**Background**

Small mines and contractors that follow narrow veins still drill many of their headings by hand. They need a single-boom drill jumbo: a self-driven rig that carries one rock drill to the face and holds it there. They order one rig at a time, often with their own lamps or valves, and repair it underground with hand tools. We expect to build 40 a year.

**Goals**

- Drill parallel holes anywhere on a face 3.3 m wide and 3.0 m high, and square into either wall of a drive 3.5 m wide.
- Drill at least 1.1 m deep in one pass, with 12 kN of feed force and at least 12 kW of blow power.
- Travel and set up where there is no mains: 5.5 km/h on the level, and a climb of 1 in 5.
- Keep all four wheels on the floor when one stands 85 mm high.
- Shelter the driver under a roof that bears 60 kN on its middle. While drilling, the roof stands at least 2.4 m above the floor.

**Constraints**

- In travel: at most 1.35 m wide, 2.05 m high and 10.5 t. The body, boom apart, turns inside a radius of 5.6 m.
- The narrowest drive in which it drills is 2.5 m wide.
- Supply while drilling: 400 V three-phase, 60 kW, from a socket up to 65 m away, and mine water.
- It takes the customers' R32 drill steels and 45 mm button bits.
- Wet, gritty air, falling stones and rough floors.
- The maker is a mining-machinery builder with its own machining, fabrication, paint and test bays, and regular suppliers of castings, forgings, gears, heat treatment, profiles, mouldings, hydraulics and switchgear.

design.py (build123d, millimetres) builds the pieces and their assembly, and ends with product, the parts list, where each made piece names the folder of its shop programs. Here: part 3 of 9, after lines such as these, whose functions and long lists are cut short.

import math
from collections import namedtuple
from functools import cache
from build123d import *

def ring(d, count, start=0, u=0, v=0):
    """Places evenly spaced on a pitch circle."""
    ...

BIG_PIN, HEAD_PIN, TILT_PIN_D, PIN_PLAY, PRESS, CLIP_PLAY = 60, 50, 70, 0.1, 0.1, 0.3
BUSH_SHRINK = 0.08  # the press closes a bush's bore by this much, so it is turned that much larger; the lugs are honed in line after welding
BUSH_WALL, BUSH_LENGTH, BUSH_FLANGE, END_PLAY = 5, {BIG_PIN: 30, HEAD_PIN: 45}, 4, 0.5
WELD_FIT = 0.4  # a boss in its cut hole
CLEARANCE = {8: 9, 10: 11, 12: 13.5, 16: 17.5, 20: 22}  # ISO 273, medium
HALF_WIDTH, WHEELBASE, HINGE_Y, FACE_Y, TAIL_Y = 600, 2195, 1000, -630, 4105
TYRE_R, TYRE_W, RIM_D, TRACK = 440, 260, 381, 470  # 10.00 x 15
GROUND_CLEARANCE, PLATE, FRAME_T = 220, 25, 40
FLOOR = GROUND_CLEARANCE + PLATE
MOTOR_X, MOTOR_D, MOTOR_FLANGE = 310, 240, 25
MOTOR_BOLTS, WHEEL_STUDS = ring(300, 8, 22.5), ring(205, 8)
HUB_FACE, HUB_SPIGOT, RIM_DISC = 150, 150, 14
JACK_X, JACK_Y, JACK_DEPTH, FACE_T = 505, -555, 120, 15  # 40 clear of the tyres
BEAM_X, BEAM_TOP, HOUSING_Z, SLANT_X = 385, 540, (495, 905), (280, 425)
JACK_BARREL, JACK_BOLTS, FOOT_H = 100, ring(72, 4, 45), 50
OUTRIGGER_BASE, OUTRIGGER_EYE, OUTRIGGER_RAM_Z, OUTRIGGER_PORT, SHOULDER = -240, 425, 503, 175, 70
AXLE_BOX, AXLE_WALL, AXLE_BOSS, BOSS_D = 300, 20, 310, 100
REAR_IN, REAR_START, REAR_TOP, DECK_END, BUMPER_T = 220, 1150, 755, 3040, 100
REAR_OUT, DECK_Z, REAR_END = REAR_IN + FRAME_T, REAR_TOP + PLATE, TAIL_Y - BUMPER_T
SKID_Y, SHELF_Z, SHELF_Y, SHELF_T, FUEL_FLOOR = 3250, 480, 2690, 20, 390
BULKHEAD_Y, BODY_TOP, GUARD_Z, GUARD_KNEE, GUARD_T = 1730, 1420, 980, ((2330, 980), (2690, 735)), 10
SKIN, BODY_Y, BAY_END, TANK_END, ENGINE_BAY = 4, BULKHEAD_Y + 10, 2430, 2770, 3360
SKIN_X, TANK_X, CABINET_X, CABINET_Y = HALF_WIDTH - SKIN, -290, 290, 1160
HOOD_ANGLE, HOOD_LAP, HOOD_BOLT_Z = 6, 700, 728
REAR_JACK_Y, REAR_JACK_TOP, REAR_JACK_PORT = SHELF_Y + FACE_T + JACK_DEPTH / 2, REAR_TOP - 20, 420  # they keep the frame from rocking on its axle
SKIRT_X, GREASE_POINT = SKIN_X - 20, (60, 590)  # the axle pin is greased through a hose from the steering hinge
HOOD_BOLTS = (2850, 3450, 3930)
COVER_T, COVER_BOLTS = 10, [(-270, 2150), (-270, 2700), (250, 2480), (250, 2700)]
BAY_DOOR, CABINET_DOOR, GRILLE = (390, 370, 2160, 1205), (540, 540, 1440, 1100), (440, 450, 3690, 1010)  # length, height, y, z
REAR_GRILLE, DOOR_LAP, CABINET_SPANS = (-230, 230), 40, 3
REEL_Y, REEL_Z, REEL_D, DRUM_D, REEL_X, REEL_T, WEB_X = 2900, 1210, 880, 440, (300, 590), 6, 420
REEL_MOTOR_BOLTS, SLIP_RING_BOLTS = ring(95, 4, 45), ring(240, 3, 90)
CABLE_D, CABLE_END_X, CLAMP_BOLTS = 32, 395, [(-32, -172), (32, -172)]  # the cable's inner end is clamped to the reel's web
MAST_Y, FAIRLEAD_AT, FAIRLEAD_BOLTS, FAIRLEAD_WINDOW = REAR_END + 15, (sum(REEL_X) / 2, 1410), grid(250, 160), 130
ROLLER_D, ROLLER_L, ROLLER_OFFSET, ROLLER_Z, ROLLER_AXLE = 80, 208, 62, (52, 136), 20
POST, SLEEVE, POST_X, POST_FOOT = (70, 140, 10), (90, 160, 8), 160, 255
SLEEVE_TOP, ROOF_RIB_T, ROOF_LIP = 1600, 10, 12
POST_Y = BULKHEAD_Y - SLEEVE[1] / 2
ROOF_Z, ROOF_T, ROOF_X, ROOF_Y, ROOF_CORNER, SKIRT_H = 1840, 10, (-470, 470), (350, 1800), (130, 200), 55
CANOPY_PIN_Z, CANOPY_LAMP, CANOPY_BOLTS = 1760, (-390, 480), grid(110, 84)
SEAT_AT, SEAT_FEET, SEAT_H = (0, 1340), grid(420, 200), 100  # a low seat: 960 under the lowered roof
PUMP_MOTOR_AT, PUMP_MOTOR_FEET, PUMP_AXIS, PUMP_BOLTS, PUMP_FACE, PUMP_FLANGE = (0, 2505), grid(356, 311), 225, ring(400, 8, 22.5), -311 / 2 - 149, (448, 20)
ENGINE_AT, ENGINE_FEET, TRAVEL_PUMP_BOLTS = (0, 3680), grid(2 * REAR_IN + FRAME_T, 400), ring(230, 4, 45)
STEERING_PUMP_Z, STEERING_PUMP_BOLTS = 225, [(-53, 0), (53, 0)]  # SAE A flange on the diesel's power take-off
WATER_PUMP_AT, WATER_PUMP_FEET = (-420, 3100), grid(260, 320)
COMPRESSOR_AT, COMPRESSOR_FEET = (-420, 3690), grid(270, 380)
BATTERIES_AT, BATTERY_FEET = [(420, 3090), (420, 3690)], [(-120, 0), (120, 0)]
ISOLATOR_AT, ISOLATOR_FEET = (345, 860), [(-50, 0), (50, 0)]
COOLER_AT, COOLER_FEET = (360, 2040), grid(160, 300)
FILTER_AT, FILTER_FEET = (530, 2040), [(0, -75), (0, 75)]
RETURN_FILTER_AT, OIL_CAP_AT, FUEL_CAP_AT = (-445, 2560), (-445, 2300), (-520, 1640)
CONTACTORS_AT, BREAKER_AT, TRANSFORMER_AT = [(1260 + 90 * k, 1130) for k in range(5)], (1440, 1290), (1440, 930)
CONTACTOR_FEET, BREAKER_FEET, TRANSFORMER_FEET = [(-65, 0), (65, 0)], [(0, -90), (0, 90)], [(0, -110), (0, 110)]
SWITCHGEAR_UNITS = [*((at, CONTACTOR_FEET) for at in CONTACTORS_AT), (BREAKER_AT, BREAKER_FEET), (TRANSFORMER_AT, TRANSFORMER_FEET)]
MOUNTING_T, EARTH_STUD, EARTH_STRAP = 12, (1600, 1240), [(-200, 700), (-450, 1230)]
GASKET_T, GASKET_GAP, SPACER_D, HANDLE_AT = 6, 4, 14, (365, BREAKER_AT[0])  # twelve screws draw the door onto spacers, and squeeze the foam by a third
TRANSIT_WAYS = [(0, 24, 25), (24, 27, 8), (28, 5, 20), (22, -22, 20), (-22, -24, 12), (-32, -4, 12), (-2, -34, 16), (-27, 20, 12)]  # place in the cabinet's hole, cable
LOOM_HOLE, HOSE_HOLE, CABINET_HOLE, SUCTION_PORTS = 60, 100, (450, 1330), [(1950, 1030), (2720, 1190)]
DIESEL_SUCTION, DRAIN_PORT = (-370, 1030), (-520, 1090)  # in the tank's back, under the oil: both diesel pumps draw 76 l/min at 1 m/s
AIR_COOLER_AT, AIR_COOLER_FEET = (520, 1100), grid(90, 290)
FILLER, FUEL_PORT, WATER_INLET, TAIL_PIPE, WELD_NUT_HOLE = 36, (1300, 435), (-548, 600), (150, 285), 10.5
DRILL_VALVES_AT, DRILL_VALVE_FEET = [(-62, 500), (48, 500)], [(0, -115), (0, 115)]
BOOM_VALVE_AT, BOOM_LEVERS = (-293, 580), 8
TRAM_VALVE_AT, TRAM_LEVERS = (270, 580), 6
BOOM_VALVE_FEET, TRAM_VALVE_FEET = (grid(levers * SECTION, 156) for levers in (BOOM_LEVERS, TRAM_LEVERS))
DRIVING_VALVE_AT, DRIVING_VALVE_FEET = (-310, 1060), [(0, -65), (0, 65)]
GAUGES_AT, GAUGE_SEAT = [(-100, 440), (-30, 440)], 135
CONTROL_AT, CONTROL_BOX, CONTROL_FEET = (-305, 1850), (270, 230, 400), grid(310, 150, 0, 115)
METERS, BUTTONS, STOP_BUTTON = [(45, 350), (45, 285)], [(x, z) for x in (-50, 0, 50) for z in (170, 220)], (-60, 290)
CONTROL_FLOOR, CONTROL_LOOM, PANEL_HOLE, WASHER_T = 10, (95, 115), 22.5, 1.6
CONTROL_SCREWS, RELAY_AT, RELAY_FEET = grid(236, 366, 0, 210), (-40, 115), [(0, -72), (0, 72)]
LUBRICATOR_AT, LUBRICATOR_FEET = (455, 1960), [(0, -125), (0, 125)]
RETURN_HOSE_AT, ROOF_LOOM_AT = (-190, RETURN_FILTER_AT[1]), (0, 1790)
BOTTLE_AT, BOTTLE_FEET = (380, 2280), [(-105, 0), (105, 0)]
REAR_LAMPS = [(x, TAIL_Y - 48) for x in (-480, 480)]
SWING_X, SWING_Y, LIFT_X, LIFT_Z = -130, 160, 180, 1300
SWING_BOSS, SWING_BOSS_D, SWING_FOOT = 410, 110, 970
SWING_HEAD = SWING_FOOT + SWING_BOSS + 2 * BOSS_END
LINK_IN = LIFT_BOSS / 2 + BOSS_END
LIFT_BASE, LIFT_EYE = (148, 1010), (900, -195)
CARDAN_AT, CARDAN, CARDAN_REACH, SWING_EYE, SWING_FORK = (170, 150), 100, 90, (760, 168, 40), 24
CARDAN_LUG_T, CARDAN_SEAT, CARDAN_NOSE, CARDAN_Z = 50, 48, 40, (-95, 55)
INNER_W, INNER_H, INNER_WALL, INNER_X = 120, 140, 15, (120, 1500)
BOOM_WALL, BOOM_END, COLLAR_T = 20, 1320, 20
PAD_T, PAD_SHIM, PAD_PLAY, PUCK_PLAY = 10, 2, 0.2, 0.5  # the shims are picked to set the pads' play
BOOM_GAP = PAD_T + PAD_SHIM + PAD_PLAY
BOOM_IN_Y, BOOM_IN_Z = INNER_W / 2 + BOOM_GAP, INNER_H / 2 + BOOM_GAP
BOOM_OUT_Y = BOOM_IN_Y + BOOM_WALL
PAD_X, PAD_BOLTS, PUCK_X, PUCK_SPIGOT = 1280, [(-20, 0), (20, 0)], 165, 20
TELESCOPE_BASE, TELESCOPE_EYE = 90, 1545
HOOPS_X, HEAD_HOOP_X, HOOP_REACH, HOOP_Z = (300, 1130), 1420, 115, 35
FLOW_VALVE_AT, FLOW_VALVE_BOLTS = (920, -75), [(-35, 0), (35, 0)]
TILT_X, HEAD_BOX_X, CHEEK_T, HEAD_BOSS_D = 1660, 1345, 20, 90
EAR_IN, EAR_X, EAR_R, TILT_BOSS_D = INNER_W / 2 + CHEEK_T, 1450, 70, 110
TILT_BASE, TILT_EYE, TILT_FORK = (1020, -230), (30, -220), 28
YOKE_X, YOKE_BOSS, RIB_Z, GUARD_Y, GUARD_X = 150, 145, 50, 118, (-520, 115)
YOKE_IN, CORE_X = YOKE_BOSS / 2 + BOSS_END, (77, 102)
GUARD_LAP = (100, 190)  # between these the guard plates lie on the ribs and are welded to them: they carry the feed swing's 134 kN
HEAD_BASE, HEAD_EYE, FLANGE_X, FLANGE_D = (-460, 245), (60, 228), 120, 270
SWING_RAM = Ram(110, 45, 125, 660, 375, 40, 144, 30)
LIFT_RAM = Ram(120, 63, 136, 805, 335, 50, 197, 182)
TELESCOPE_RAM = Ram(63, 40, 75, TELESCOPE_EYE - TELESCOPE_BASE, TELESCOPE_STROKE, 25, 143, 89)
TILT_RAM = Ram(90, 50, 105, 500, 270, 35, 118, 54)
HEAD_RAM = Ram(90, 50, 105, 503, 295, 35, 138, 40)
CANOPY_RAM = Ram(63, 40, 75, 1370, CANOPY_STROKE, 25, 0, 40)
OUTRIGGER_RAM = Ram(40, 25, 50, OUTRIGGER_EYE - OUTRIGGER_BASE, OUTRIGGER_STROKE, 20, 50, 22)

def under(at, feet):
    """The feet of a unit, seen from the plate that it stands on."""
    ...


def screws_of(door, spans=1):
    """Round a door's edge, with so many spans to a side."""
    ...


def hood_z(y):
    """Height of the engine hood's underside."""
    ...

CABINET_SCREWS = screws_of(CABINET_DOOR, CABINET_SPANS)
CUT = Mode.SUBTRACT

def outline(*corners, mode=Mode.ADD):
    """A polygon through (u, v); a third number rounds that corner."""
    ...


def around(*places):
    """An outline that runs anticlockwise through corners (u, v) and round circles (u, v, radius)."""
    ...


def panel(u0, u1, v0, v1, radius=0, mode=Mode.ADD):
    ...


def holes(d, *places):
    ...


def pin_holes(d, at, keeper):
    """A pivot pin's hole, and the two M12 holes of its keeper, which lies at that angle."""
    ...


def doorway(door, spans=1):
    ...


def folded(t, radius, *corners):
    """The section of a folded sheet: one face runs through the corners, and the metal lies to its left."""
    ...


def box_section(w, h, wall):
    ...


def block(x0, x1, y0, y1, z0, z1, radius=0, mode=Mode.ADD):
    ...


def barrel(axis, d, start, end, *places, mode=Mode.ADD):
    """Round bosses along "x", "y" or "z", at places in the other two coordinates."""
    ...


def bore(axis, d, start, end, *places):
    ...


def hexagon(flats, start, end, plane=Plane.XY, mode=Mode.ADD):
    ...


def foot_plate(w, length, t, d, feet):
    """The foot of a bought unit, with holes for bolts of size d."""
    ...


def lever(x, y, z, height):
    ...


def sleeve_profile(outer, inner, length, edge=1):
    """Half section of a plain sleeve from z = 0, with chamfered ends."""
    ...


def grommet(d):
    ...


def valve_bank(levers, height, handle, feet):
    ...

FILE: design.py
@cache
def make_rear_jack_cap():
    # The rear jack pushes against it
    with BuildPart() as part:
        with BuildSketch():
            panel(REAR_OUT - JACK_X, SKIRT_X - JACK_X, -JACK_DEPTH / 2, JACK_DEPTH / 2)
            holes(CLEARANCE[12], *JACK_BOLTS)
        extrude(amount=REAR_TOP - REAR_JACK_TOP)
    return part.part


@cache
def make_rear_mudguard():
    with BuildPart() as part:
        with BuildSketch(Plane.YZ):
            folded(GUARD_T, 16, (SHELF_Y, SHELF_Z), *reversed(GUARD_KNEE), (BODY_Y, GUARD_Z))
        extrude(amount=SKIN_X - REAR_OUT)
        bore("z", 10, GUARD_Z - GUARD_T, GUARD_Z, *((x - REAR_OUT, y) for x, y in under(COOLER_AT, COOLER_FEET) + under(FILTER_AT, FILTER_FEET)))
    return part.part


@cache
def make_wheel_arch():
    with BuildPart() as part:
        with BuildSketch(Plane.YZ):
            outline((BODY_Y, DECK_Z), (BAY_END, DECK_Z), (BAY_END, 920), (GUARD_KNEE[0][0], GUARD_Z), (BODY_Y, GUARD_Z))
        extrude(amount=10)
    return part.part


@cache
def make_reel_wall():
    # Carries reel motor and slip ring
    with BuildPart() as part:
        with BuildSketch(Plane.YZ):
            outline((BAY_END, DECK_Z), (DECK_END, DECK_Z), (DECK_END, REAR_TOP), (ENGINE_BAY + 10, REAR_TOP), (ENGINE_BAY + 10, hood_z(ENGINE_BAY + 10)), (TANK_END, BODY_TOP), (BAY_END, BODY_TOP))
            holes(CLEARANCE[12], *under((REEL_Y, REEL_Z), REEL_MOTOR_BOLTS + SLIP_RING_BOLTS))
            holes(50, (REEL_Y, REEL_Z), (REEL_Y, REEL_Z - 108))
        extrude(amount=20)
        bore("z", 10, BODY_TOP - 24, BODY_TOP, *((10, y) for x, y in COVER_BOLTS if x > 0))
    return part.part


@cache
def make_bay_back():
    # Closes the cooler bay
    with BuildPart() as part:
        with BuildSketch(Plane.XZ):
            panel(REAR_OUT, SKIN_X - 6, 912, BODY_TOP)
        extrude(amount=10, dir=(0, 1, 0))
    return part.part


@cache
def make_bay_side():
    with BuildPart() as part:
        with BuildSketch(Plane.YZ):
            (y0, z0), (y1, z1) = GUARD_KNEE
            outline((BODY_Y, z0), (y0, z0), (BAY_END + 10, z0 + (z1 - z0) * (BAY_END + 10 - y0) / (y1 - y0)), (BAY_END + 10, BODY_TOP), (BODY_Y, BODY_TOP))
            doorway(BAY_DOOR)
        extrude(amount=6)
    return part.part


@cache
def make_bay_door():
    with BuildPart() as part:
        with BuildSketch(Plane.YZ):
            with Locations(BAY_DOOR[2:]):
                RectangleRounded(*BAY_DOOR[:2], 12)
            holes(CLEARANCE[8], *screws_of(BAY_DOOR))
        extrude(amount=SKIN)
    return part.part


@cache
def make_engine_bay_wall():
    with BuildPart() as part:
        with BuildSketch(Plane.XZ):
            panel(REAR_OUT, SKIN_X, REAR_TOP, hood_z(ENGINE_BAY + 10))
            holes(8, *under(ISOLATOR_AT, ISOLATOR_FEET), *under(AIR_COOLER_AT, AIR_COOLER_FEET))
        extrude(amount=10, dir=(0, 1, 0))
    return part.part


@cache
def make_tank_gusset():
    with BuildPart() as part:
        with BuildSketch(Plane.YZ):
            outline(GUARD_KNEE[0], GUARD_KNEE[1], (GUARD_KNEE[1][0], REAR_TOP), (TANK_END, REAR_TOP), (TANK_END, GUARD_Z))
        extrude(amount=8)
    return part.part


@cache
def make_tank_floor():
    # Oil tank
    with BuildPart() as part:
        with BuildSketch():
            panel(-SKIN_X, TANK_X, BODY_Y, TANK_END)
        extrude(amount=6)
    return part.part


@cache
def make_tank_side():
    with BuildPart() as part:
        with BuildSketch(Plane.YZ):
            panel(BODY_Y, TANK_END, GUARD_Z + 6, BODY_TOP - 10)
        extrude(amount=6)
    return part.part


@cache
def make_tank_inner_side():
    with BuildPart() as part:
        with BuildSketch(Plane.YZ):
            panel(BODY_Y, TANK_END, GUARD_Z + 6, BODY_TOP - 10)
            holes(40, SUCTION_PORTS[0])
            holes(25, SUCTION_PORTS[1])
        extrude(amount=6)
    return part.part


@cache
def make_suction_stub():
    # One to the drilling pump, one to the diesel's pumps
    with BuildPart() as part:
        with BuildSketch():
            Circle(25)
            Circle(20, mode=CUT)
        extrude(amount=45)
    return part.part


@cache
def make_tank_socket():
    # Leak oil from the wheel motors
    with BuildPart() as part:
        with BuildSketch(Plane.XZ):
            outline((10, 0), (20, 0), (20, 17), (19, 18), (10, 18))
        revolve(axis=Axis.Z)
    return part.part


@cache
def make_tank_end():
    with BuildPart() as part:
        with BuildSketch(Plane.XZ):
            panel(6 - SKIN_X, TANK_X - 6, GUARD_Z + 6, BODY_TOP - 10)
        extrude(amount=6, dir=(0, 1, 0))
    return part.part


@cache
def make_tank_back():
    # Suction of the diesel pumps, and the return of their case drain
    with BuildPart() as part:
        with BuildSketch(Plane.XZ):
            panel(6 - SKIN_X, TANK_X - 6, GUARD_Z + 6, BODY_TOP - 10)
            holes(40, DIESEL_SUCTION)
            holes(26, DRAIN_PORT)
        extrude(amount=6, dir=(0, 1, 0))
    return part.part


@cache
def make_drain_stub():
    # From the air cooler
    with BuildPart() as part:
        with BuildSketch():
            Circle(16)
            Circle(13, mode=CUT)
        extrude(amount=45)
    return part.part


@cache
def make_tank_lid():
    # Carries return filter and filler
    with BuildPart() as part:
        with BuildSketch():
            panel(-SKIN_X, TANK_X + 40, BODY_Y, TANK_END)
            holes(10, *(at for at in COVER_BOLTS if at[0] < 0), *under(RETURN_FILTER_AT, FILTER_FEET))
            holes(102, RETURN_FILTER_AT)
            holes(FILLER, OIL_CAP_AT)
        extrude(amount=10)
    return part.part


@cache
def make_cabinet_shell():
    # 400 V cabinet
    with BuildPart() as part:
        with BuildSketch():
            folded(SKIN, 8, (CABINET_X, BULKHEAD_Y), (CABINET_X, CABINET_Y), (SKIN_X - SKIN, CABINET_Y))
        extrude(amount=BODY_TOP - DECK_Z - SKIN)
    return part.part


@cache
def make_mounting_plate():
    # Carries the switchgear and the earth stud
    with BuildPart() as part:
        with BuildSketch(Plane.YZ):
            panel(CABINET_Y + 40, BULKHEAD_Y - 40, DECK_Z + 50, BODY_TOP - 50, 10)
            holes(8, EARTH_STUD, *((y + v, z - u) for (y, z), feet in SWITCHGEAR_UNITS for u, v in feet))
        extrude(amount=MOUNTING_T)
    return part.part


@cache
def make_weld_nut():
    with BuildPart() as part:
        hexagon(14, 0, 6.5)
        barrel("z", 10.3, -0.9, 0)
        bore("z", 8, -0.9, 6.5)
    return part.part


@cache
def make_cabinet_frame():
    with BuildPart() as part:
        with BuildSketch(Plane.YZ):
            panel(CABINET_Y, BULKHEAD_Y, DECK_Z, BODY_TOP - SKIN)
            doorway(CABINET_DOOR, CABINET_SPANS)
        extrude(amount=SKIN)
    return part.part


@cache
def make_cabinet_top():
    with BuildPart() as part:
        with BuildSketch():
            panel(CABINET_X, SKIN_X, CABINET_Y, BULKHEAD_Y)
            holes(PANEL_HOLE, HANDLE_AT)
        extrude(amount=SKIN)
    return part.part


@cache
def make_cabinet_door():
    with BuildPart() as part:
        with BuildSketch(Plane.YZ):
            with Locations(CABINET_DOOR[2:]):
                RectangleRounded(*CABINET_DOOR[:2], 12)
            holes(CLEARANCE[8], *CABINET_SCREWS)
        extrude(amount=SKIN)
    return part.part


@cache
def make_door_gasket():
    # Closed-cell EPDM foam, about 2 N on each mm of edge; seals the 400 V cabinet
    with BuildPart() as part:
        with BuildSketch(Plane.YZ):
            length, height, *at = CABINET_DOOR
            with Locations(tuple(at)):
                RectangleRounded(length, height, 12)
                RectangleRounded(length - 2 * DOOR_LAP + 4, height - 2 * DOOR_LAP + 4, 22, mode=CUT)
            holes(SPACER_D, *CABINET_SCREWS)
        extrude(amount=GASKET_T)
    return part.part


@cache
def make_door_spacer():
    with BuildPart() as part:
        barrel("z", SPACER_D, 0, GASKET_GAP)
        bore("z", 8.4, 0, GASKET_GAP)
    return part.part


@cache
def make_post_sleeve():
    # Guides a canopy post
    with BuildPart() as part:
        with BuildSketch():
            box_section(*SLEEVE)
        extrude(amount=SLEEVE_TOP - FLOOR)
    return part.part


@cache
def make_top_cover():
    with BuildPart() as part:
        with BuildSketch():
            outline((-HALF_WIDTH, BULKHEAD_Y), (HALF_WIDTH, BULKHEAD_Y), (HALF_WIDTH, BAY_END + 10), (REAR_OUT + 10, BAY_END + 10), (REAR_OUT + 10, TANK_END), (-HALF_WIDTH, TANK_END))
            holes(CLEARANCE[10], *COVER_BOLTS)
            holes(14, *under(under(CONTROL_AT, [RELAY_AT])[0], RELAY_FEET))
            holes(8, *under(CONTROL_AT, CONTROL_FEET), *under(LUBRICATOR_AT, LUBRICATOR_FEET), *under(BOTTLE_AT, BOTTLE_FEET))
            holes(210, RETURN_FILTER_AT)
            holes(HOSE_HOLE, OIL_CAP_AT, RETURN_HOSE_AT)
            holes(LOOM_HOLE, LUBRICATOR_AT, ROOF_LOOM_AT)
            holes(LOOM_HOLE + 16, *under(CONTROL_AT, [CONTROL_LOOM]))
        extrude(amount=COVER_T)
    return part.part


@cache
def make_loom_grommet():
    with BuildPart() as part:
        grommet(LOOM_HOLE)
    return part.part


@cache
def make_hose_grommet():
    with BuildPart() as part:
        grommet(HOSE_HOLE)
    return part.part


@cache
def make_hood_top():
    # Engine hood
    with BuildPart() as part:
        with BuildSketch():
            run = lambda y: (y - TANK_END) / math.cos(math.radians(HOOD_ANGLE))
            outline((-HALF_WIDTH, 2), (REAR_OUT + 10, 2), (REAR_OUT + 10, run(ENGINE_BAY)), (HALF_WIDTH, run(ENGINE_BAY)), (HALF_WIDTH, run(REAR_END + SKIN)), (-HALF_WIDTH, run(REAR_END + SKIN)))
        extrude(amount=SKIN)
    return part.part


@cache
def make_hood_long_side():
    with BuildPart() as part:
        with BuildSketch(Plane.YZ):
            outline((TANK_END + 2, HOOD_LAP), (REAR_END, HOOD_LAP), (REAR_END, hood_z(REAR_END)), (TANK_END + 2, hood_z(TANK_END + 2)))
            doorway(GRILLE)
            holes(CLEARANCE[10], *((y, HOOD_BOLT_Z) for y in HOOD_BOLTS))
        extrude(amount=SKIN)
    return part.part


@cache
def make_hood_short_side():
    with BuildPart() as part:
        with BuildSketch(Plane.YZ):
            outline((ENGINE_BAY, HOOD_LAP), (REAR_END, HOOD_LAP), (REAR_END, hood_z(REAR_END)), (ENGINE_BAY, hood_z(ENGINE_BAY)))
            doorway(GRILLE)
            holes(CLEARANCE[10], *((y, HOOD_BOLT_Z) for y in HOOD_BOLTS[1:]))
        extrude(amount=SKIN)
    return part.part


@cache
def make_hood_back():
    with BuildPart() as part:
        with BuildSketch(Plane.XZ):
            panel(-HALF_WIDTH, HALF_WIDTH, REAR_TOP, hood_z(REAR_END + SKIN))
            for x in REAR_GRILLE:
                doorway((*GRILLE[:2], x, GRILLE[3]))
            for x, _ in REAR_LAMPS:  # open below, so that the hood lifts off past the lamps' cables
                with Locations((x, REAR_TOP)):
                    SlotCenterPoint((0, 0), (0, 35), 25, mode=CUT)
        extrude(amount=SKIN, dir=(0, 1, 0))
    return part.part


@cache
def make_grille():
    # Cooling air for the engine
    with BuildPart() as part:
        with BuildSketch():
            RectangleRounded(*GRILLE[:2], 12)
            holes(CLEARANCE[8], *screws_of((*GRILLE[:2], 0, 0)))
            with GridLocations(180, 36, 2, 10):
                SlotOverall(165, 11, mode=CUT)
        extrude(amount=3)
    return part.part


@cache
def make_control_floor():
    with BuildPart() as part:
        with BuildSketch():
            panel(-175, 175, 0, CONTROL_BOX[1], 8)
            holes(CLEARANCE[8], *CONTROL_FEET)
            holes(8, *under(RELAY_AT, RELAY_FEET))
            holes(LOOM_HOLE, CONTROL_LOOM)
        extrude(amount=CONTROL_FLOOR)
    return part.part


@cache
def make_control_shell():
    with BuildPart() as part:
        with BuildSketch():
            w, depth = CONTROL_BOX[0] / 2, CONTROL_BOX[1]
            folded(3, 5, (w, SKIN), (w, depth), (3 - w, depth))
        extrude(amount=CONTROL_BOX[2])
    return part.part


@cache
def make_control_side():
    with BuildPart() as part:
        with BuildSketch(Plane.YZ):
            panel(SKIN, CONTROL_BOX[1], CONTROL_FLOOR, CONTROL_FLOOR + CONTROL_BOX[2])
        extrude(amount=3)
    return part.part


@cache
def make_control_frame():
    with BuildPart() as part:
        with BuildSketch(Plane.XZ):
            panel(-CONTROL_BOX[0] / 2, CONTROL_BOX[0] / 2, CONTROL_FLOOR, CONTROL_FLOOR + CONTROL_BOX[2])
            panel(-102, 102, 44, 389, 12, CUT)
            holes(WELD_NUT_HOLE, *CONTROL_SCREWS)
        extrude(amount=SKIN, dir=(0, 1, 0))
    return part.part


@cache
def make_control_top():
    with BuildPart() as part:
        with BuildSketch():
            panel(-CONTROL_BOX[0] / 2, CONTROL_BOX[0] / 2, 0, CONTROL_BOX[1])
        extrude(amount=3)
    return part.part


@cache
def make_control_panel():
    with BuildPart() as part:
        with BuildSketch(Plane.XZ):
            panel(-CONTROL_BOX[0] / 2, CONTROL_BOX[0] / 2, CONTROL_FLOOR + 2, CONTROL_FLOOR + CONTROL_BOX[2], 6)
            holes(CLEARANCE[8], *CONTROL_SCREWS)
            holes(PANEL_HOLE, *METERS, *BUTTONS, STOP_BUTTON)
        extrude(amount=SKIN, dir=(0, 1, 0))
    return part.part

# ---------------------------------------------------------------- Rear axle, cable reel and canopy
@cache
def make_axle_web():
    # Box of the pendulum axle
    with BuildPart() as part:
        with BuildSketch(Plane.XZ):
            panel(PLATE - MOTOR_X, MOTOR_X - PLATE, -AXLE_BOX / 2, AXLE_BOX / 2)
            holes(BOSS_D + WELD_FIT, (0, 0))
        extrude(amount=AXLE_WALL, dir=(0, 1, 0))
    return part.part


@cache
def make_axle_flange():
    with BuildPart() as part:
        with BuildSketch():
            panel(PLATE - MOTOR_X, MOTOR_X - PLATE, AXLE_WALL - AXLE_BOX / 2, AXLE_BOX / 2 - AXLE_WALL)
            holes(70, (-90, 0), (90, 0))
        extrude(amount=AXLE_WALL)
    return part.part


@cache
def make_axle_end():
    with BuildPart() as part:
        with BuildSketch(Plane.YZ):
            RectangleRounded(350, 350, 70)
            holes(MOTOR_D + 1, (0, 0))
            holes(16, *MOTOR_BOLTS)
        extrude(amount=PLATE)
    return part.part


@cache
def make_reel_flange():
    # Cable reel
    with BuildPart() as part:
        with BuildSketch(Plane.YZ):
            Circle(REEL_D / 2)
            holes(DRUM_D - 24, (0, 0))
        extrude(amount=REEL_T)
    return part.part


@cache
def make_reel_drum():
    with BuildPart() as part:
        with BuildSketch(Plane.YZ):
            Circle(DRUM_D / 2)
            Circle(DRUM_D / 2 - 5, mode=CUT)
        extrude(amount=REEL_X[1] - REEL_X[0] - 2 * REEL_T)
        bore("z", 40, -DRUM_D / 2, 0, (CABLE_END_X - REEL_X[0] - REEL_T, 0))  # for the cable's inner end
    return part.part


@cache
def make_reel_web():
    # Joins the drum to its motor
    with BuildPart() as part:
        with BuildSketch(Plane.YZ):
            Circle(DRUM_D / 2 - 5 - WELD_FIT / 2)
            holes(CLEARANCE[12], *REEL_MOTOR_BOLTS, *SLIP_RING_BOLTS)
            holes(CLEARANCE[8], *CLAMP_BOLTS)
        extrude(amount=10)
    return part.part


@cache
def make_fairlead_mast():
    # Stands on the bumper, beside lamp and grille
    with BuildPart() as part:
        with BuildSketch(Plane.XZ):
            x, z = FAIRLEAD_AT
            outline((HALF_WIDTH - 70, REAR_TOP), (HALF_WIDTH, REAR_TOP), (HALF_WIDTH, z + 120, 25), (x - 155, z + 120, 25), (x - 155, z - 120, 25), (x + 20, z - 120), (HALF_WIDTH - 70, z - 220))
            holes(FAIRLEAD_WINDOW, FAIRLEAD_AT)
            holes(12, *under(FAIRLEAD_AT, FAIRLEAD_BOLTS))
        extrude(amount=PLATE, dir=(0, 1, 0))
    return part.part


@cache
def make_roof():
    with BuildPart() as part:
        with BuildSketch():
            (x0, x1), (y0, y1), (dx, dy) = ROOF_X, ROOF_Y, ROOF_CORNER
            x0, x1, y0, y1 = x0 - ROOF_LIP, x1 + ROOF_LIP, y0 - ROOF_LIP, y1 + ROOF_LIP
            outline((x0 + dx, y0, 20), (x1 - dx, y0, 20), (x1, y0 + dy), (x1, y1), (x0, y1), (x0, y0 + dy))
        extrude(amount=ROOF_T)
    return part.part


@cache
def make_roof_brow():
    with BuildPart() as part:
        with BuildSketch():
            (x0, x1), (y0, _), (dx, dy) = ROOF_X, ROOF_Y, ROOF_CORNER
            folded(8, 16, (x0, y0 + dy), (x0 + dx, y0), (x1 - dx, y0), (x1, y0 + dy))
        extrude(amount=SKIRT_H)
    return part.part


@cache
def make_roof_side():
    with BuildPart() as part:
        with BuildSketch(Plane.YZ):
            panel(ROOF_Y[0] + ROOF_CORNER[1] + 5, ROOF_Y[1], ROOF_Z - SKIRT_H, ROOF_Z)
        extrude(amount=8)
    return part.part


@cache
def make_roof_back():
    with BuildPart() as part:
        with BuildSketch(Plane.XZ):
            panel(ROOF_X[0] + 8, ROOF_X[1] - 8, ROOF_Z - SKIRT_H, ROOF_Z)
        extrude(amount=8, dir=(0, 1, 0))
    return part.part


@cache
def make_roof_rib():
    # One is welded flat on each side of a post
    with BuildPart() as part:
        with BuildSketch(Plane.YZ):
            y0, y1, y2, y3 = ROOF_Y[0] + 8, POST_Y - POST[1] / 2, POST_Y + POST[1] / 2, ROOF_Y[1] - 8
            outline((y0, ROOF_Z), (y0, ROOF_Z - 25), (y0 + 110, ROOF_Z - 38), (y1, ROOF_Z - 220), (y2, ROOF_Z - 220), (y3, ROOF_Z - SKIRT_H), (y3, ROOF_Z))
        extrude(amount=ROOF_RIB_T)
    return part.part


@cache
def make_canopy_post():
    with BuildPart() as part:
        with BuildSketch():
            box_section(*POST)
        extrude(amount=ROOF_Z - POST_FOOT)
    return part.part


@cache
def make_canopy_lug():
    with BuildPart() as part:
        with BuildSketch(Plane.XZ):
            around((55, ROOF_Z), (-55, ROOF_Z), (0, CANOPY_PIN_Z, 30))
            holes(CANOPY_RAM.pin, (0, CANOPY_PIN_Z))
        extrude(amount=15, dir=(0, 1, 0))
    return part.part


@cache
def make_lamp_pad():
    with BuildPart() as part:
        with BuildSketch():
            RectangleRounded(130, 90, 10)
            holes(CLEARANCE[12], (0, 0))
        extrude(amount=10)
    return part.part


# ---------------------------------------------------------------- Bought units of the carrier
@cache
def make_wheel_motor():
    with BuildPart() as part:
        barrel("z", MOTOR_D - 40, -200, -130)
        barrel("z", MOTOR_D, -130, 0)
        barrel("z", 340, 0, MOTOR_FLANGE)
        barrel("z", 190, MOTOR_FLANGE, 122)
        bore("z", CLEARANCE[16], 0, MOTOR_FLANGE, *MOTOR_BOLTS)
        bore("z", 100.1, -60, 122)
    return part.part


@cache
def make_wheel_hub():
    with BuildPart() as part:
        barrel("z", 100, -59, 123)
        barrel("z", 250, 123, HUB_FACE)
        barrel("z", HUB_SPIGOT, HUB_FACE, HUB_FACE + 50)
        barrel("z", 20, HUB_FACE, HUB_FACE + 42, *WHEEL_STUDS)
    return part.part


@cache
def make_rim():
    with BuildPart() as part:
        r, mid = RIM_D / 2, TRACK - MOTOR_X
        with BuildSketch(Plane.XZ):
            outline((r - 10, mid - 110), (r + 42, mid - 110), (r + 42, mid - 100), (r, mid - 100), (r, mid + 100), (r + 42, mid + 100), (r + 42, mid + 110), (r + 14, mid + 110), (r + 14, mid + 118), (r - 10, mid + 118))
            panel(HUB_SPIGOT / 2 + 0.2, r, HUB_FACE, HUB_FACE + RIM_DISC)
        revolve(axis=Axis.Z)
        bore("z", CLEARANCE[20], HUB_FACE, HUB_FACE + RIM_DISC, *WHEEL_STUDS)
    return part.part


@cache
def make_tyre():
    with BuildPart() as part:
        r, mid, w = RIM_D / 2, TRACK - MOTOR_X, TYRE_W / 2
        half = [(r, 100), (r + 44, 100), (r + 90, w, 60), (TYRE_R - 60, w, 60), (TYRE_R, w - 22, 14)]
        with BuildSketch(Plane.XZ):
            outline(*((u, mid + v, *rest) for u, v, *rest in half), *((u, mid - v, *rest) for u, v, *rest in reversed(half)))
        revolve(axis=Axis.Z)
        for z, start in ((mid + 80, 7.5), (mid - 80, 3.75)):  # tread grooves, staggered
            with Locations((0, 0, z)), PolarLocations(TYRE_R, 24, start):
                Box(50, 26, 130, mode=CUT)
    return part.part


@cache
def make_jack_barrel():
    with BuildPart() as part:
        barrel("z", JACK_BARREL, 350, HOUSING_Z[1])
        barrel("z", 135, 355, 385)
        barrel("z", 125, 430, 470)
        block(-30, 30, 40, 85, 385, 460, 4)
        bore("z", 80, 410, 870)
        bore("z", 50.1, 350, 410)
        bore("z", 12, HOUSING_Z[1] - 24, HOUSING_Z[1], *JACK_BOLTS)
    return part.part


@cache
def make_jack_rod():
    with BuildPart() as part:
        barrel("z", 24, FOOT_H - 35, FOOT_H)
        barrel("z", 50, FOOT_H, 560)
        barrel("z", 79.9, 560, 620)
    return part.part


@cache
def make_shoulder_screw():
    with BuildPart() as part:
        barrel("z", 30, SHOULDER, SHOULDER + 14)
        barrel("z", OUTRIGGER_RAM.pin - 0.05, 0, SHOULDER)
        barrel("z", 16, -22, 0)
        hexagon(10, SHOULDER + 5, SHOULDER + 14, mode=CUT)
    return part.part


@cache
def make_rear_jack_barrel():
    with BuildPart() as part:
        barrel("z", JACK_BARREL, 275, REAR_JACK_TOP)
        block(-85, -40, -30, 30, REAR_JACK_PORT - 35, REAR_JACK_PORT + 35, 4)  # lock valve
        bore("z", 80, 325, 695)
        bore("z", 50.1, 275, 325)
        bore("z", 12, REAR_JACK_TOP - 24, REAR_JACK_TOP, *JACK_BOLTS)
    return part.part


@cache
def make_rear_jack_rod():
    with BuildPart() as part:
        barrel("z", 24, FOOT_H - 35, FOOT_H)
        barrel("z", 50, FOOT_H, 425)
        barrel("z", 79.9, 425, 475)
    return part.part


@cache
def make_swing_ball():
    with BuildPart() as part:
        Sphere(27)
        barrel("z", 44, 0.5 - SWING_FORK, SWING_FORK - 0.5)
        bore("z", SWING_RAM.pin, -30, 30)
    return part.part


@cache
def make_pump_motor():
    with BuildPart() as part:
        (flange, t), axis = PUMP_FLANGE, (0, PUMP_AXIS)
        foot_plate(430, 380, 25, 16, PUMP_MOTOR_FEET)
        block(-120, 120, -190, 190, 25, 90)
        with BuildSketch(Plane.XZ.offset(-250)):
            with Locations(axis):
                Circle(190)
                with PolarLocations(200, 28):
                    Rectangle(44, 7)
        extrude(amount=480)
        barrel("y", 440, 250, 400, axis)
        barrel("y", 330, PUMP_FACE + t, -230, axis)
        barrel("y", flange, PUMP_FACE, PUMP_FACE + t, axis)
        barrel("y", 350, PUMP_FACE - 5, PUMP_FACE, axis)  # spigot
        block(-110, 110, -215, 5, 400, 530, 12)
        bore("y", 18.5, PUMP_FACE, PUMP_FACE + t, *under(axis, PUMP_BOLTS))
    return part.part


@cache
def make_drilling_pump():
    with BuildPart() as part:
        flange, t = PUMP_FLANGE
        barrel("z", flange, 0, t)
        barrel("z", 290, t, 170)
        barrel("z", 270, 170, 330)
        block(-60, 60, -60, 60, 330, 380, 8)
        bore("z", 350.1, 0, 6)
        bore("z", CLEARANCE[16], 0, t, *PUMP_BOLTS)
    return part.part


@cache
def make_diesel_engine():
    with BuildPart() as part:
        block(-150, 150, -230, 250, -200, 200, 20)
        for y in (-200, 200):  # rubber-mounted feet
            block(-REAR_OUT, REAR_OUT, y - 30, y + 30, 0, 20)
        barrel("y", 370, -280, -220, (0, -20))
        block(-70, 70, -280, -210, 140, STEERING_PUMP_Z + 45)  # power take-off
        barrel("z", 110, 190, 380, *((20, y) for y in (-130, 10, 150)))
        for z in range(220, 370, 30):
            block(-55, 95, -200, 220, z, z + 8)
        block(-50, 90, -195, 215, 375, 450, 15)
        barrel("y", 210, -60, 270, (-105, 290))
        barrel("y", 120, -150, 200, (TAIL_PIPE[0], 330))
        barrel("y", 48, 200, TAIL_PIPE[1], (TAIL_PIPE[0], 330))
        barrel("z", 50, -250, 360, TAIL_PIPE)
        bore("z", CLEARANCE[12], 0, 20, *ENGINE_FEET)
        bore("y", 12, -280, -255, *under((0, -20), TRAVEL_PUMP_BOLTS))
        bore("y", 10, -280, -260, *under((0, STEERING_PUMP_Z), STEERING_PUMP_BOLTS))
    return part.part


@cache
def make_travel_pump():
    with BuildPart() as part:
        barrel("z", 260, 0, 20)
        barrel("z", 185, 20, 230)
        block(-50, 50, -50, 50, 230, 310, 10)
        bore("z", CLEARANCE[12], 0, 20, *TRAVEL_PUMP_BOLTS)
    return part.part


@cache
def make_steering_pump():
    with BuildPart() as part:
        with BuildSketch():
            SlotCenterToCenter(106, 26)
            Circle(44)
            holes(CLEARANCE[10], *STEERING_PUMP_BOLTS)
        extrude(amount=12)
        block(-40, 40, -48, 48, 11, 125, 8)
    return part.part


@cache
def make_water_pump():
    with BuildPart() as part:
        foot_plate(290, 360, 10, 10, WATER_PUMP_FEET)
        block(-70, 70, -150, 150, 10, 50)
        barrel("y", 210, -40, 270, (0, 130))
        barrel("y", 150, -270, -40, (0, 130))
        barrel("z", 50, 130, 250, (0, -220))
        block(-55, 55, 40, 150, 215, 280, 6)
    return part.part


@cache
def make_compressor():
    with BuildPart() as part:
        foot_plate(300, 420, 10, 10, COMPRESSOR_FEET)
        block(-90, 90, -210, -30, 10, 220, 12)
        block(-60, 60, 0, 180, 10, 40)
        barrel("y", 195, -40, 240, (0, 120))
        barrel("z", 90, 215, 340, (0, -120))
        for z in range(240, 340, 22):
            barrel("z", 140, z, z + 6, (0, -120))
        block(-60, 60, -180, -60, 340, 380, 8)
    return part.part


@cache
def make_battery():
    with BuildPart() as part:
        foot_plate(270, 520, 5, 10, BATTERY_FEET)
        block(-95, 95, -256, 256, 4, 205, 6)
        barrel("z", 18, 200, 226, (-50, -220), (50, -220))
    return part.part


@cache
def make_battery_isolator():
    with BuildPart() as part:
        foot_plate(125, 70, 5, 8, ISOLATOR_FEET)
        block(-35, 35, -35, 35, 4, 50, 4)
        block(-6, 6, -28, 28, 49, 75, 3)
    return part.part


@cache
def make_washer_8():
    with BuildPart() as part:
        barrel("z", 16, 0, WASHER_T)
        bore("z", 8.4, 0, WASHER_T)
    return part.part


@cache
def make_earth_lug():
    with BuildPart() as part:
        barrel("z", 16, 0, 2.5)
        block(-6, 6, 0, 20, 0, 2.5)
        barrel("y", 10, 16, 34, (0, 5))
        bore("z", 8.4, 0, 2.5)
    return part.part


@cache
def make_oil_cooler():
    with BuildPart() as part:
        foot_plate(190, 340, 10, 10, COOLER_FEET)
        block(-35, 35, -150, 150, 10, 40)
        barrel("y", 125, -240, 240, (0, 90))
        barrel("z", 45, 90, 180, (0, -170), (0, 170))
    return part.part


@cache
def make_air_cooler():
    # Stands behind the side grille, and cools the travel loop where there is no water
    with BuildPart() as part:
        foot_plate(120, 320, 5, 8, AIR_COOLER_FEET)
        block(-5, 60, -125, 125, 4, 400, 3)
        barrel("x", 235, -45, -5, (0, 265))
        barrel("x", 100, -85, -45, (0, 265))
        barrel("x", 32, -35, -5, (-85, 60), (85, 60))
    return part.part


@cache
def make_pressure_filter():
    with BuildPart() as part:
        foot_plate(90, 180, 10, 10, FILTER_FEET)
        block(-45, 45, -50, 50, 9, 100, 6)
        barrel("z", 85, 100, 330)
    return part.part


@cache
def make_return_filter():
    with BuildPart() as part:
        barrel("z", 100, -300, 0)
        barrel("z", 185, 0, 10)
        barrel("z", 115, 10, 70)
        hexagon(32, 70, 85)
        bore("z", CLEARANCE[10], 0, 10, *FILTER_FEET)
    return part.part


@cache
def make_filler_cap():
    with BuildPart() as part:
        barrel("z", FILLER, -16, 0)
        barrel("z", 50, 0, 25)
        barrel("z", 80, 25, 65)
        fillet(part.edges().group_by(Axis.Z)[-1], 10)
    return part.part


@cache
def make_reel_motor():
    with BuildPart() as part:
        barrel("x", 130, 0, 134.8)
        bore("x", 50.1, 60, 134.8)
        bore("x", 70.1, 60, 80.2)
        bore("x", 12, 0, 24, *REEL_MOTOR_BOLTS)
    return part.part


@cache
def make_reel_hub():
    with BuildPart() as part:
        barrel("x", 50, 60.2, 135)
        barrel("x", 70, 60.2, 80)
        barrel("x", 130, 135, WEB_X - REAR_OUT)
        bore("x", 12, 135, WEB_X - REAR_OUT, *REEL_MOTOR_BOLTS)
    return part.part


@cache
def make_slip_ring_stator():
    with BuildPart() as part:
        barrel("x", 280, 0, 110)
        block(0, 70, -35, 35, -185, -130, 4)  # geared limit switch
        bore("x", 150, 0, 110)
        bore("x", 200.2, 40, 110)
        bore("x", 12, 0, 24, *SLIP_RING_BOLTS)
    return part.part


@cache
def make_slip_ring_rotor():
    with BuildPart() as part:
        barrel("x", 200, 40.2, 110.2)
        barrel("x", 280, 110.2, WEB_X - REAR_OUT)
        bore("x", 150, 40, WEB_X - REAR_OUT)
        bore("x", 12, WEB_X - REAR_OUT - 24, WEB_X - REAR_OUT, *SLIP_RING_BOLTS)
    return part.part


@cache
def make_trailing_cable():
    with BuildPart() as part:
        with BuildSketch():
            panel(REEL_X[0] + REEL_T + 3, REEL_X[1] - REEL_T - 3, DRUM_D / 2, 380)
            with Locations((sum(REEL_X) / 2, 380)), GridLocations(33.5, 0, 8, 1):
                Circle(16)
        revolve(axis=Axis.X)
    return part.part


@cache
def make_cable_clamp():
    # Grips the sheath, and its bell mouth lines the drum's hole
    with BuildPart() as part:
        block(CABLE_END_X - 25, WEB_X, -45, 45, -196, -150, 3)
        barrel("z", 39.6, 1.5 - DRUM_D / 2, -196, (CABLE_END_X, 0))
        bore("z", CABLE_D, -DRUM_D / 2, -150, (CABLE_END_X, 0))
        fillet(part.edges().filter_by(GeomType.CIRCLE).group_by(Axis.Z)[0].sort_by(SortBy.RADIUS)[0], 3)
        bore("x", 8, WEB_X - 16, WEB_X, *CLAMP_BOLTS)
    return part.part


@cache
def make_fairlead_frame():
    with BuildPart() as part:
        half, top = ROLLER_L / 2 + 1, ROLLER_Z[1] + 25
        foot_plate(280, 2 * half + 12, 10, 12, FAIRLEAD_BOLTS)
        block(-half - 6, half + 6, -half - 6, half + 6, 10, top)
        block(-half, half, -half, half, 10, top, mode=CUT)
        bore("z", FAIRLEAD_WINDOW, 0, 10)
        for axis, z in zip("xy", ROLLER_Z):
            barrel(axis, ROLLER_AXLE, -half, half, (-ROLLER_OFFSET, z), (ROLLER_OFFSET, z))
    return part.part


@cache
def make_fairlead_roller():
    with BuildPart() as part:
        barrel("x", ROLLER_D, -ROLLER_L / 2, ROLLER_L / 2)
        chamfer(part.edges().filter_by(GeomType.CIRCLE), 3)
        bore("x", ROLLER_AXLE + 0.1, -ROLLER_L / 2, ROLLER_L / 2)
    return part.part


@cache
def make_seat():
    with BuildPart() as part:
        foot_plate(450, 240, 8, 12, SEAT_FEET)
        block(-140, 140, -110, 110, 7, 40, 6)
        block(-185, 185, -230, 170, 25, SEAT_H, 30)
        block(-175, 175, 115, 215, 45, 520, 25)
    return part.part


@cache
def make_drilling_valve():
    with BuildPart() as part:
        foot_plate(104, 260, 10, 10, DRILL_VALVE_FEET)
        block(-52, 52, -95, 95, 6, GAUGE_SEAT, 5)
        for x in (-28, 28):
            lever(x, 60, GAUGE_SEAT - 2, 70)
        bore("z", 12, GAUGE_SEAT - 16, GAUGE_SEAT, (-38, -60), (32, -60))
    return part.part


@cache
def make_boom_valve():
    return valve_bank(BOOM_LEVERS, 120, 70, BOOM_VALVE_FEET)


@cache
def make_tramming_valve():
    return valve_bank(TRAM_LEVERS, 70, 70, TRAM_VALVE_FEET)


@cache
def make_driving_valve():
    with BuildPart() as part:
        foot_plate(100, 160, 10, 10, DRIVING_VALVE_FEET)
        block(-50, 50, -45, 45, 9, 230, 5)
        barrel("z", 56, 225, 260)
        lever(0, 0, 258, 110)
    return part.part


@cache
def make_gauge():
    with BuildPart() as part:
        barrel("z", 12, -12, 145)
        hexagon(19, 0, 14)
        hexagon(19, 110, 130)
        barrel("y", 63, -16, 16, (0, 170))
    return part.part


@cache
def make_work_lamp():
    with BuildPart() as part:
        barrel("z", 12, -26, 0)
        barrel("z", 60, 0, 22)
        barrel("z", 66, 22, 165)
        for z in (20, 56, 92, 128, 164):
            barrel("z", 88, z, z + 6)
        barrel("z", 6, 22, 168, *ring(80, 8))
    return part.part


@cache
def make_contactor():
    with BuildPart() as part:
        foot_plate(150, 80, 5, 8, CONTACTOR_FEET)
        block(-50, 50, -40, 40, 4, 125, 3)
    return part.part


@cache
def make_main_breaker():
    with BuildPart() as part:
        foot_plate(110, 210, 5, 8, BREAKER_FEET)
        block(-55, 55, -72, 72, 4, 100, 3)
        block(-10, 10, -25, 25, 100, 125)
    return part.part


@cache
def make_breaker_handle():
    """Works the main breaker from outside, beside the seat, and takes a padlock."""
    with BuildPart() as part:
        barrel("z", 8, BREAKER_AT[1] + 55 - BODY_TOP, 0)
        barrel("z", 22, -20, 0)
        barrel("z", 64, 0, 12)
        block(-9, 9, -45, 30, 10, 36, 4)
    return part.part


@cache
def make_motor_starter():
    with BuildPart() as part:
        foot_plate(150, 80, 5, 8, CONTACTOR_FEET)
        block(-50, 50, -40, 40, 4, 125, 3)
        barrel("z", 26, 124, 137, (-30, 0))
    return part.part


@cache
def make_cable_transit():
    """Its rubber is squeezed until it grips the hole and every cable."""
    with BuildPart() as part:
        barrel("y", HOSE_HOLE + PRESS, -3, 13)
        for y in (-3, 10):
            barrel("y", HOSE_HOLE + 6, y, y + 3)
        for u, v, d in TRANSIT_WAYS:
            bore("y", d, -3, 13, (u, v))
    return part.part


@cache
def make_transformer():
    with BuildPart() as part:
        foot_plate(170, 250, 5, 8, TRANSFORMER_FEET)
        block(-80, 80, -90, 90, 4, 130, 3)
        block(-60, 60, -55, 55, 120, 175, 15)
    return part.part


@cache
def make_relay_unit():
    with BuildPart() as part:
        foot_plate(110, 170, 5, 8, RELAY_FEET)
        block(-55, 55, -55, 55, 4, 110, 3)
    return part.part


@cache
def make_panel_meter():
    with BuildPart() as part:
        barrel("z", 22, -30, 0)
        block(-28, 28, -25, 25, 0, 12)
    return part.part


@cache
def make_push_button():
    with BuildPart() as part:
        barrel("z", 22, -30, 0)
        barrel("z", 30, 0, 8)
        barrel("z", 22, 8, 13)
    return part.part


@cache
def make_stop_button():
    with BuildPart() as part:
        barrel("z", 22, -30, 0)
        barrel("z", 30, 0, 20)
        barrel("z", 44, 20, 34)
        fillet(part.edges().group_by(Axis.Z)[-1], 7)
    return part.part


@cache
def make_panel_nut():
    with BuildPart() as part:
        hexagon(27, 0, 3)
        bore("z", 22, 0, 3)
    return part.part


@cache
def make_shank_lubricator():
    with BuildPart() as part:
        foot_plate(270, 280, 5, 8, LUBRICATOR_FEET)
        block(-135, 135, -105, 105, 4, 150, 4)
        block(-128, 128, -100, 100, 140, 325, 6)
        barrel("z", 50, 320, 350, (-30, 0))
    return part.part


@cache
def make_fire_bottle():
    with BuildPart() as part:
        foot_plate(240, 170, 5, 8, BOTTLE_FEET)
        with BuildSketch(Plane.XZ):
            outline((0, 5), (85, 5), (85, 380, 60), (20, 380), (20, 415), (0, 415))
        revolve(axis=Axis.Z)
    return part.part


# ---------------------------------------------------------------- Swing link and boom
@cache
def make_link_rib():
    with BuildPart() as part:
        with BuildSketch():
            outline(*((u, v * side) for side in (1, -1) for u, v in [(66, LINK_IN), (-45, LINK_IN), (-75, 45)][::side]))
            holes(SWING_BOSS_D + WELD_FIT, (0, 0))
        extrude(amount=PLATE)
    return part.part


@cache
def make_link_cheek():
    with BuildPart() as part:
        with BuildSketch(Plane.XZ):
            around((-45, SWING_FOOT + 8), (80, SWING_FOOT + 8), (*LIFT_BASE, 56), (LIFT_X, LIFT_Z, 80), (-45, SWING_HEAD - 8))
            pin_holes(BIG_PIN, (LIFT_X, LIFT_Z), -90)
            holes(LIFT_RAM.pin, LIFT_BASE)
        extrude(amount=PLATE, dir=(0, 1, 0))
    return part.part


@cache
def make_cardan_block():
    # Lets the swing cylinder follow the lift
    with BuildPart() as part:
        with BuildSketch(Plane.XZ.offset(-CARDAN / 2)):
            half, (low, high) = CARDAN / 2, CARDAN_Z
            around((half, high), (-half, high), (-half, low), (half, low), (CARDAN_REACH, 0, CARDAN_NOSE))
        extrude(amount=CARDAN)
        bore("z", BIG_PIN + 2 * BUSH_WALL, *CARDAN_Z)
        bore("y", 10, 0, CARDAN / 2, (0, sum(CARDAN_Z) / 2))  # M10 x 1 for the grease nipple
        bore("y", CARDAN_SEAT, -CARDAN / 2, CARDAN / 2, (CARDAN_REACH, 0))
    return part.part


@cache
def make_cardan_bush():
    # For the swing cylinder's pin
    with BuildPart() as part:
        with BuildSketch(Plane.XZ):
            sleeve_profile(CARDAN_SEAT + PRESS, SWING_RAM.pin + BUSH_SHRINK, CARDAN)
        revolve(axis=Axis.Z)
    return part.part


@cache
def make_boom_side():
    with BuildPart() as part:
        with BuildSketch(Plane.XZ):
            outline((-70, -45), (-22, -104), (BOOM_END, -104), (BOOM_END, 104), (-22, 104), (-70, 45))
            holes(BOSS_D + WELD_FIT, (0, 0))
            holes(TELESCOPE_RAM.pin, (TELESCOPE_BASE, 0))
            holes(CLEARANCE[8], *under((PAD_X, 0), PAD_BOLTS))
        extrude(amount=BOOM_WALL, dir=(0, 1, 0))
    return part.part


@cache
def make_boom_flange():
    with BuildPart() as part:
        with BuildSketch():
            panel(-20, BOOM_END, -BOOM_IN_Y, BOOM_IN_Y)
            holes(30, (TELESCOPE_BASE - 15, 0))  # for the telescope's hoses
            holes(CLEARANCE[8], *under((PAD_X, 0), PAD_BOLTS))
        extrude(amount=BOOM_WALL)
    return part.part


@cache
def make_root_doubler():
    with BuildPart() as part:
        with BuildSketch():
            outline((0, -70, 10), (250, -70), (330, -25, 10), (330, 25, 10), (250, 70), (0, 70, 10))
        extrude(amount=20)
    return part.part


@cache
def make_boom_wear_frame():
    with BuildPart() as part:
        with BuildSketch():
            panel(860, 1190, -42, 42, 12)
            panel(890, 1160, -26, 26, 8, CUT)
        extrude(amount=12)
    return part.part


@cache
def make_boom_collar():
    with BuildPart() as part:
        with BuildSketch(Plane.YZ):
            RectangleRounded(2 * BOOM_OUT_Y + 24, 236, 14)
            Rectangle(2 * BOOM_IN_Y, 2 * BOOM_IN_Z, mode=CUT)
        extrude(amount=COLLAR_T)
    return part.part


@cache
def make_lift_saddle():
    with BuildPart() as part:
        with BuildSketch(Plane.XZ):
            around((620, -55, 30), (780, -110), (*LIFT_EYE, 58), (1030, -55, 30))
            holes(LIFT_RAM.pin, LIFT_EYE)
            holes(10, *under(FLOW_VALVE_AT, FLOW_VALVE_BOLTS))
        extrude(amount=PLATE, dir=(0, 1, 0))
    return part.part


@cache
def make_swing_eye_lug():
    with BuildPart() as part:
        with BuildSketch():
            x, y, _ = SWING_EYE
            outline((x - 56, BOOM_OUT_Y), (x + 80, BOOM_OUT_Y), (x + 80, y + 50), (x - 46, y + 50, 40))
            holes(SWING_RAM.pin, (x, y))
        extrude(amount=20)
    return part.part


@cache
def make_swing_eye_guard():
    with BuildPart() as part:
        with BuildSketch(Plane.YZ):
            panel(BOOM_OUT_Y, SWING_EYE[1] + 55, -22, 125, 6)
        extrude(amount=10)
    return part.part


@cache
def make_hose_hoop():
    with BuildPart() as part:
        with BuildSketch(Plane.YZ):
            around((0, -40), (0, 40), (-HOOP_REACH, 0, 85))
            holes(135, (-HOOP_REACH, 0))
        extrude(amount=12)
    return part.part


@cache
def make_boom_pad():
    # Wear pad at the mouth of the boom
    with BuildPart() as part:
        with BuildSketch():
            RectangleRounded(100, 75, 5)
            holes(8, *PAD_BOLTS)
        extrude(amount=PAD_T)
    return part.part


@cache
def make_pad_shim():
    # Sets the play of a wear pad
    with BuildPart() as part:
        with BuildSketch():
            RectangleRounded(100, 75, 5)
            holes(CLEARANCE[8], *PAD_BOLTS)
        extrude(amount=PAD_SHIM)
    return part.part


@cache
def make_boom_puck():
    # Wear pad at the tail of the inner tube
    with BuildPart() as part:
        with BuildSketch(Plane.XZ):
            r, t = PUCK_SPIGOT / 2 - 0.1, BOOM_GAP - PUCK_PLAY
            outline((0, -8), (r - 1, -8), (r, -7), (r, 0), (38, 0), (38, t - 1), (37, t), (0, t))
        revolve(axis=Axis.Z)
    return part.part


@cache
def make_inner_tube():
    with BuildPart() as part:
        with BuildSketch(Plane.YZ):
            box_section(INNER_W, INNER_H, INNER_WALL)
        extrude(amount=INNER_X[1] - INNER_X[0])
        for axis in "yz":
            bore(axis, PUCK_SPIGOT, -INNER_H / 2, INNER_H / 2, (PUCK_X - INNER_X[0], 0))
    return part.part


@cache
def make_head_cheek():
    with BuildPart() as part:
        with BuildSketch(Plane.XZ):
            top = INNER_H / 2 + 10
            around((HEAD_BOX_X, top), (HEAD_BOX_X, -130), (*TILT_BASE, 42), (HEAD_BOX_X + 40, -250), (TILT_X - 70, -top), (TILT_X - 70, top))
            holes(TILT_RAM.pin, TILT_BASE)
            holes(TELESCOPE_RAM.pin, (TELESCOPE_EYE, 0))
        extrude(amount=CHEEK_T, dir=(0, 1, 0))
    return part.part


@cache
def make_head_ear():
    # Welded flat on the cheek, so that the tilt pivot is wider than the boom
    with BuildPart() as part:
        with BuildSketch(Plane.XZ):
            around((EAR_X, EAR_R), (EAR_X, -EAR_R), (TILT_X, 0, EAR_R))
            pin_holes(TILT_PIN_D, (TILT_X, 0), 180)
            holes(56, (TELESCOPE_EYE, 0))  # for the telescope's pin and circlip
        extrude(amount=PLATE, dir=(0, 1, 0))
    return part.part


@cache
def make_head_top():
    with BuildPart() as part:
        with BuildSketch():
            panel(HEAD_BOX_X, TILT_X - 70, -INNER_W / 2, INNER_W / 2)
        extrude(amount=10)
    return part.part


@cache
def make_eye_spacer():
    # Centres the telescope rod
    with BuildPart() as part:
        with BuildSketch(Plane.XZ):
            Circle(22)
            holes(TELESCOPE_RAM.pin + 1, (0, 0))
        extrude(amount=15, dir=(0, 1, 0))
    return part.part


# ---------------------------------------------------------------- Boom head and roll-over
@cache
def make_tilt_side():
    with BuildPart() as part:
        with BuildSketch(Plane.XZ):
            around((0, 0, 72), (*TILT_EYE, 44), (CORE_X[0], -RIB_Z - 20), (CORE_X[0], -RIB_Z), (CORE_X[1], -RIB_Z), (CORE_X[1], RIB_Z), (CORE_X[0], RIB_Z), (CORE_X[0], RIB_Z + 20))
            holes(TILT_BOSS_D + WELD_FIT, (0, 0))
            holes(TILT_RAM.pin, TILT_EYE)
        extrude(amount=PLATE, dir=(0, 1, 0))
    return part.part


@cache
def make_tilt_rib():
    with BuildPart() as part:
        with BuildSketch():
            x = CORE_X[0]
            around((x, -56), (YOKE_X, 0, 66), (190, GUARD_Y), (x, GUARD_Y))
            panel(58, x, TILT_FORK + PLATE, GUARD_Y)  # backs the guard web
            outline((GUARD_X[1], GUARD_Y), (190, GUARD_Y), (160, GUARD_LAP[1], 15), (GUARD_X[1], GUARD_LAP[1]))  # reaches past its end, under the guard plate
            holes(HEAD_BOSS_D + WELD_FIT, (YOKE_X, 0))
        extrude(amount=20)
    return part.part


@cache
def make_tilt_core():
    # Ties the ribs to the side
    with BuildPart() as part:
        with BuildSketch(Plane.YZ):
            panel(TILT_FORK + PLATE, GUARD_Y, -RIB_Z, RIB_Z)
        extrude(amount=PLATE)
    return part.part


@cache
def make_guard_web():
    with BuildPart() as part:
        with BuildSketch(Plane.XZ):
            panel(*GUARD_X, -RIB_Z - 20, RIB_Z + 20)
            holes(TILT_PIN_D + 32, (0, 0))  # the tilt bush is pressed in through it
        extrude(amount=20, dir=(0, 1, 0))
    return part.part


@cache
def make_guard_plate():
    with BuildPart() as part:
        with BuildSketch():
            outline((GUARD_X[0], GUARD_Y), (58, GUARD_Y, 8), (58, 70), (90, 70), (120, GUARD_LAP[0]), (145, GUARD_LAP[0], 10), (145, GUARD_LAP[1]), (GUARD_X[1] + 15, 270), (70, 325), (GUARD_X[0], 325, 30))
            holes(HEAD_RAM.pin, HEAD_BASE)
        extrude(amount=15)
    return part.part
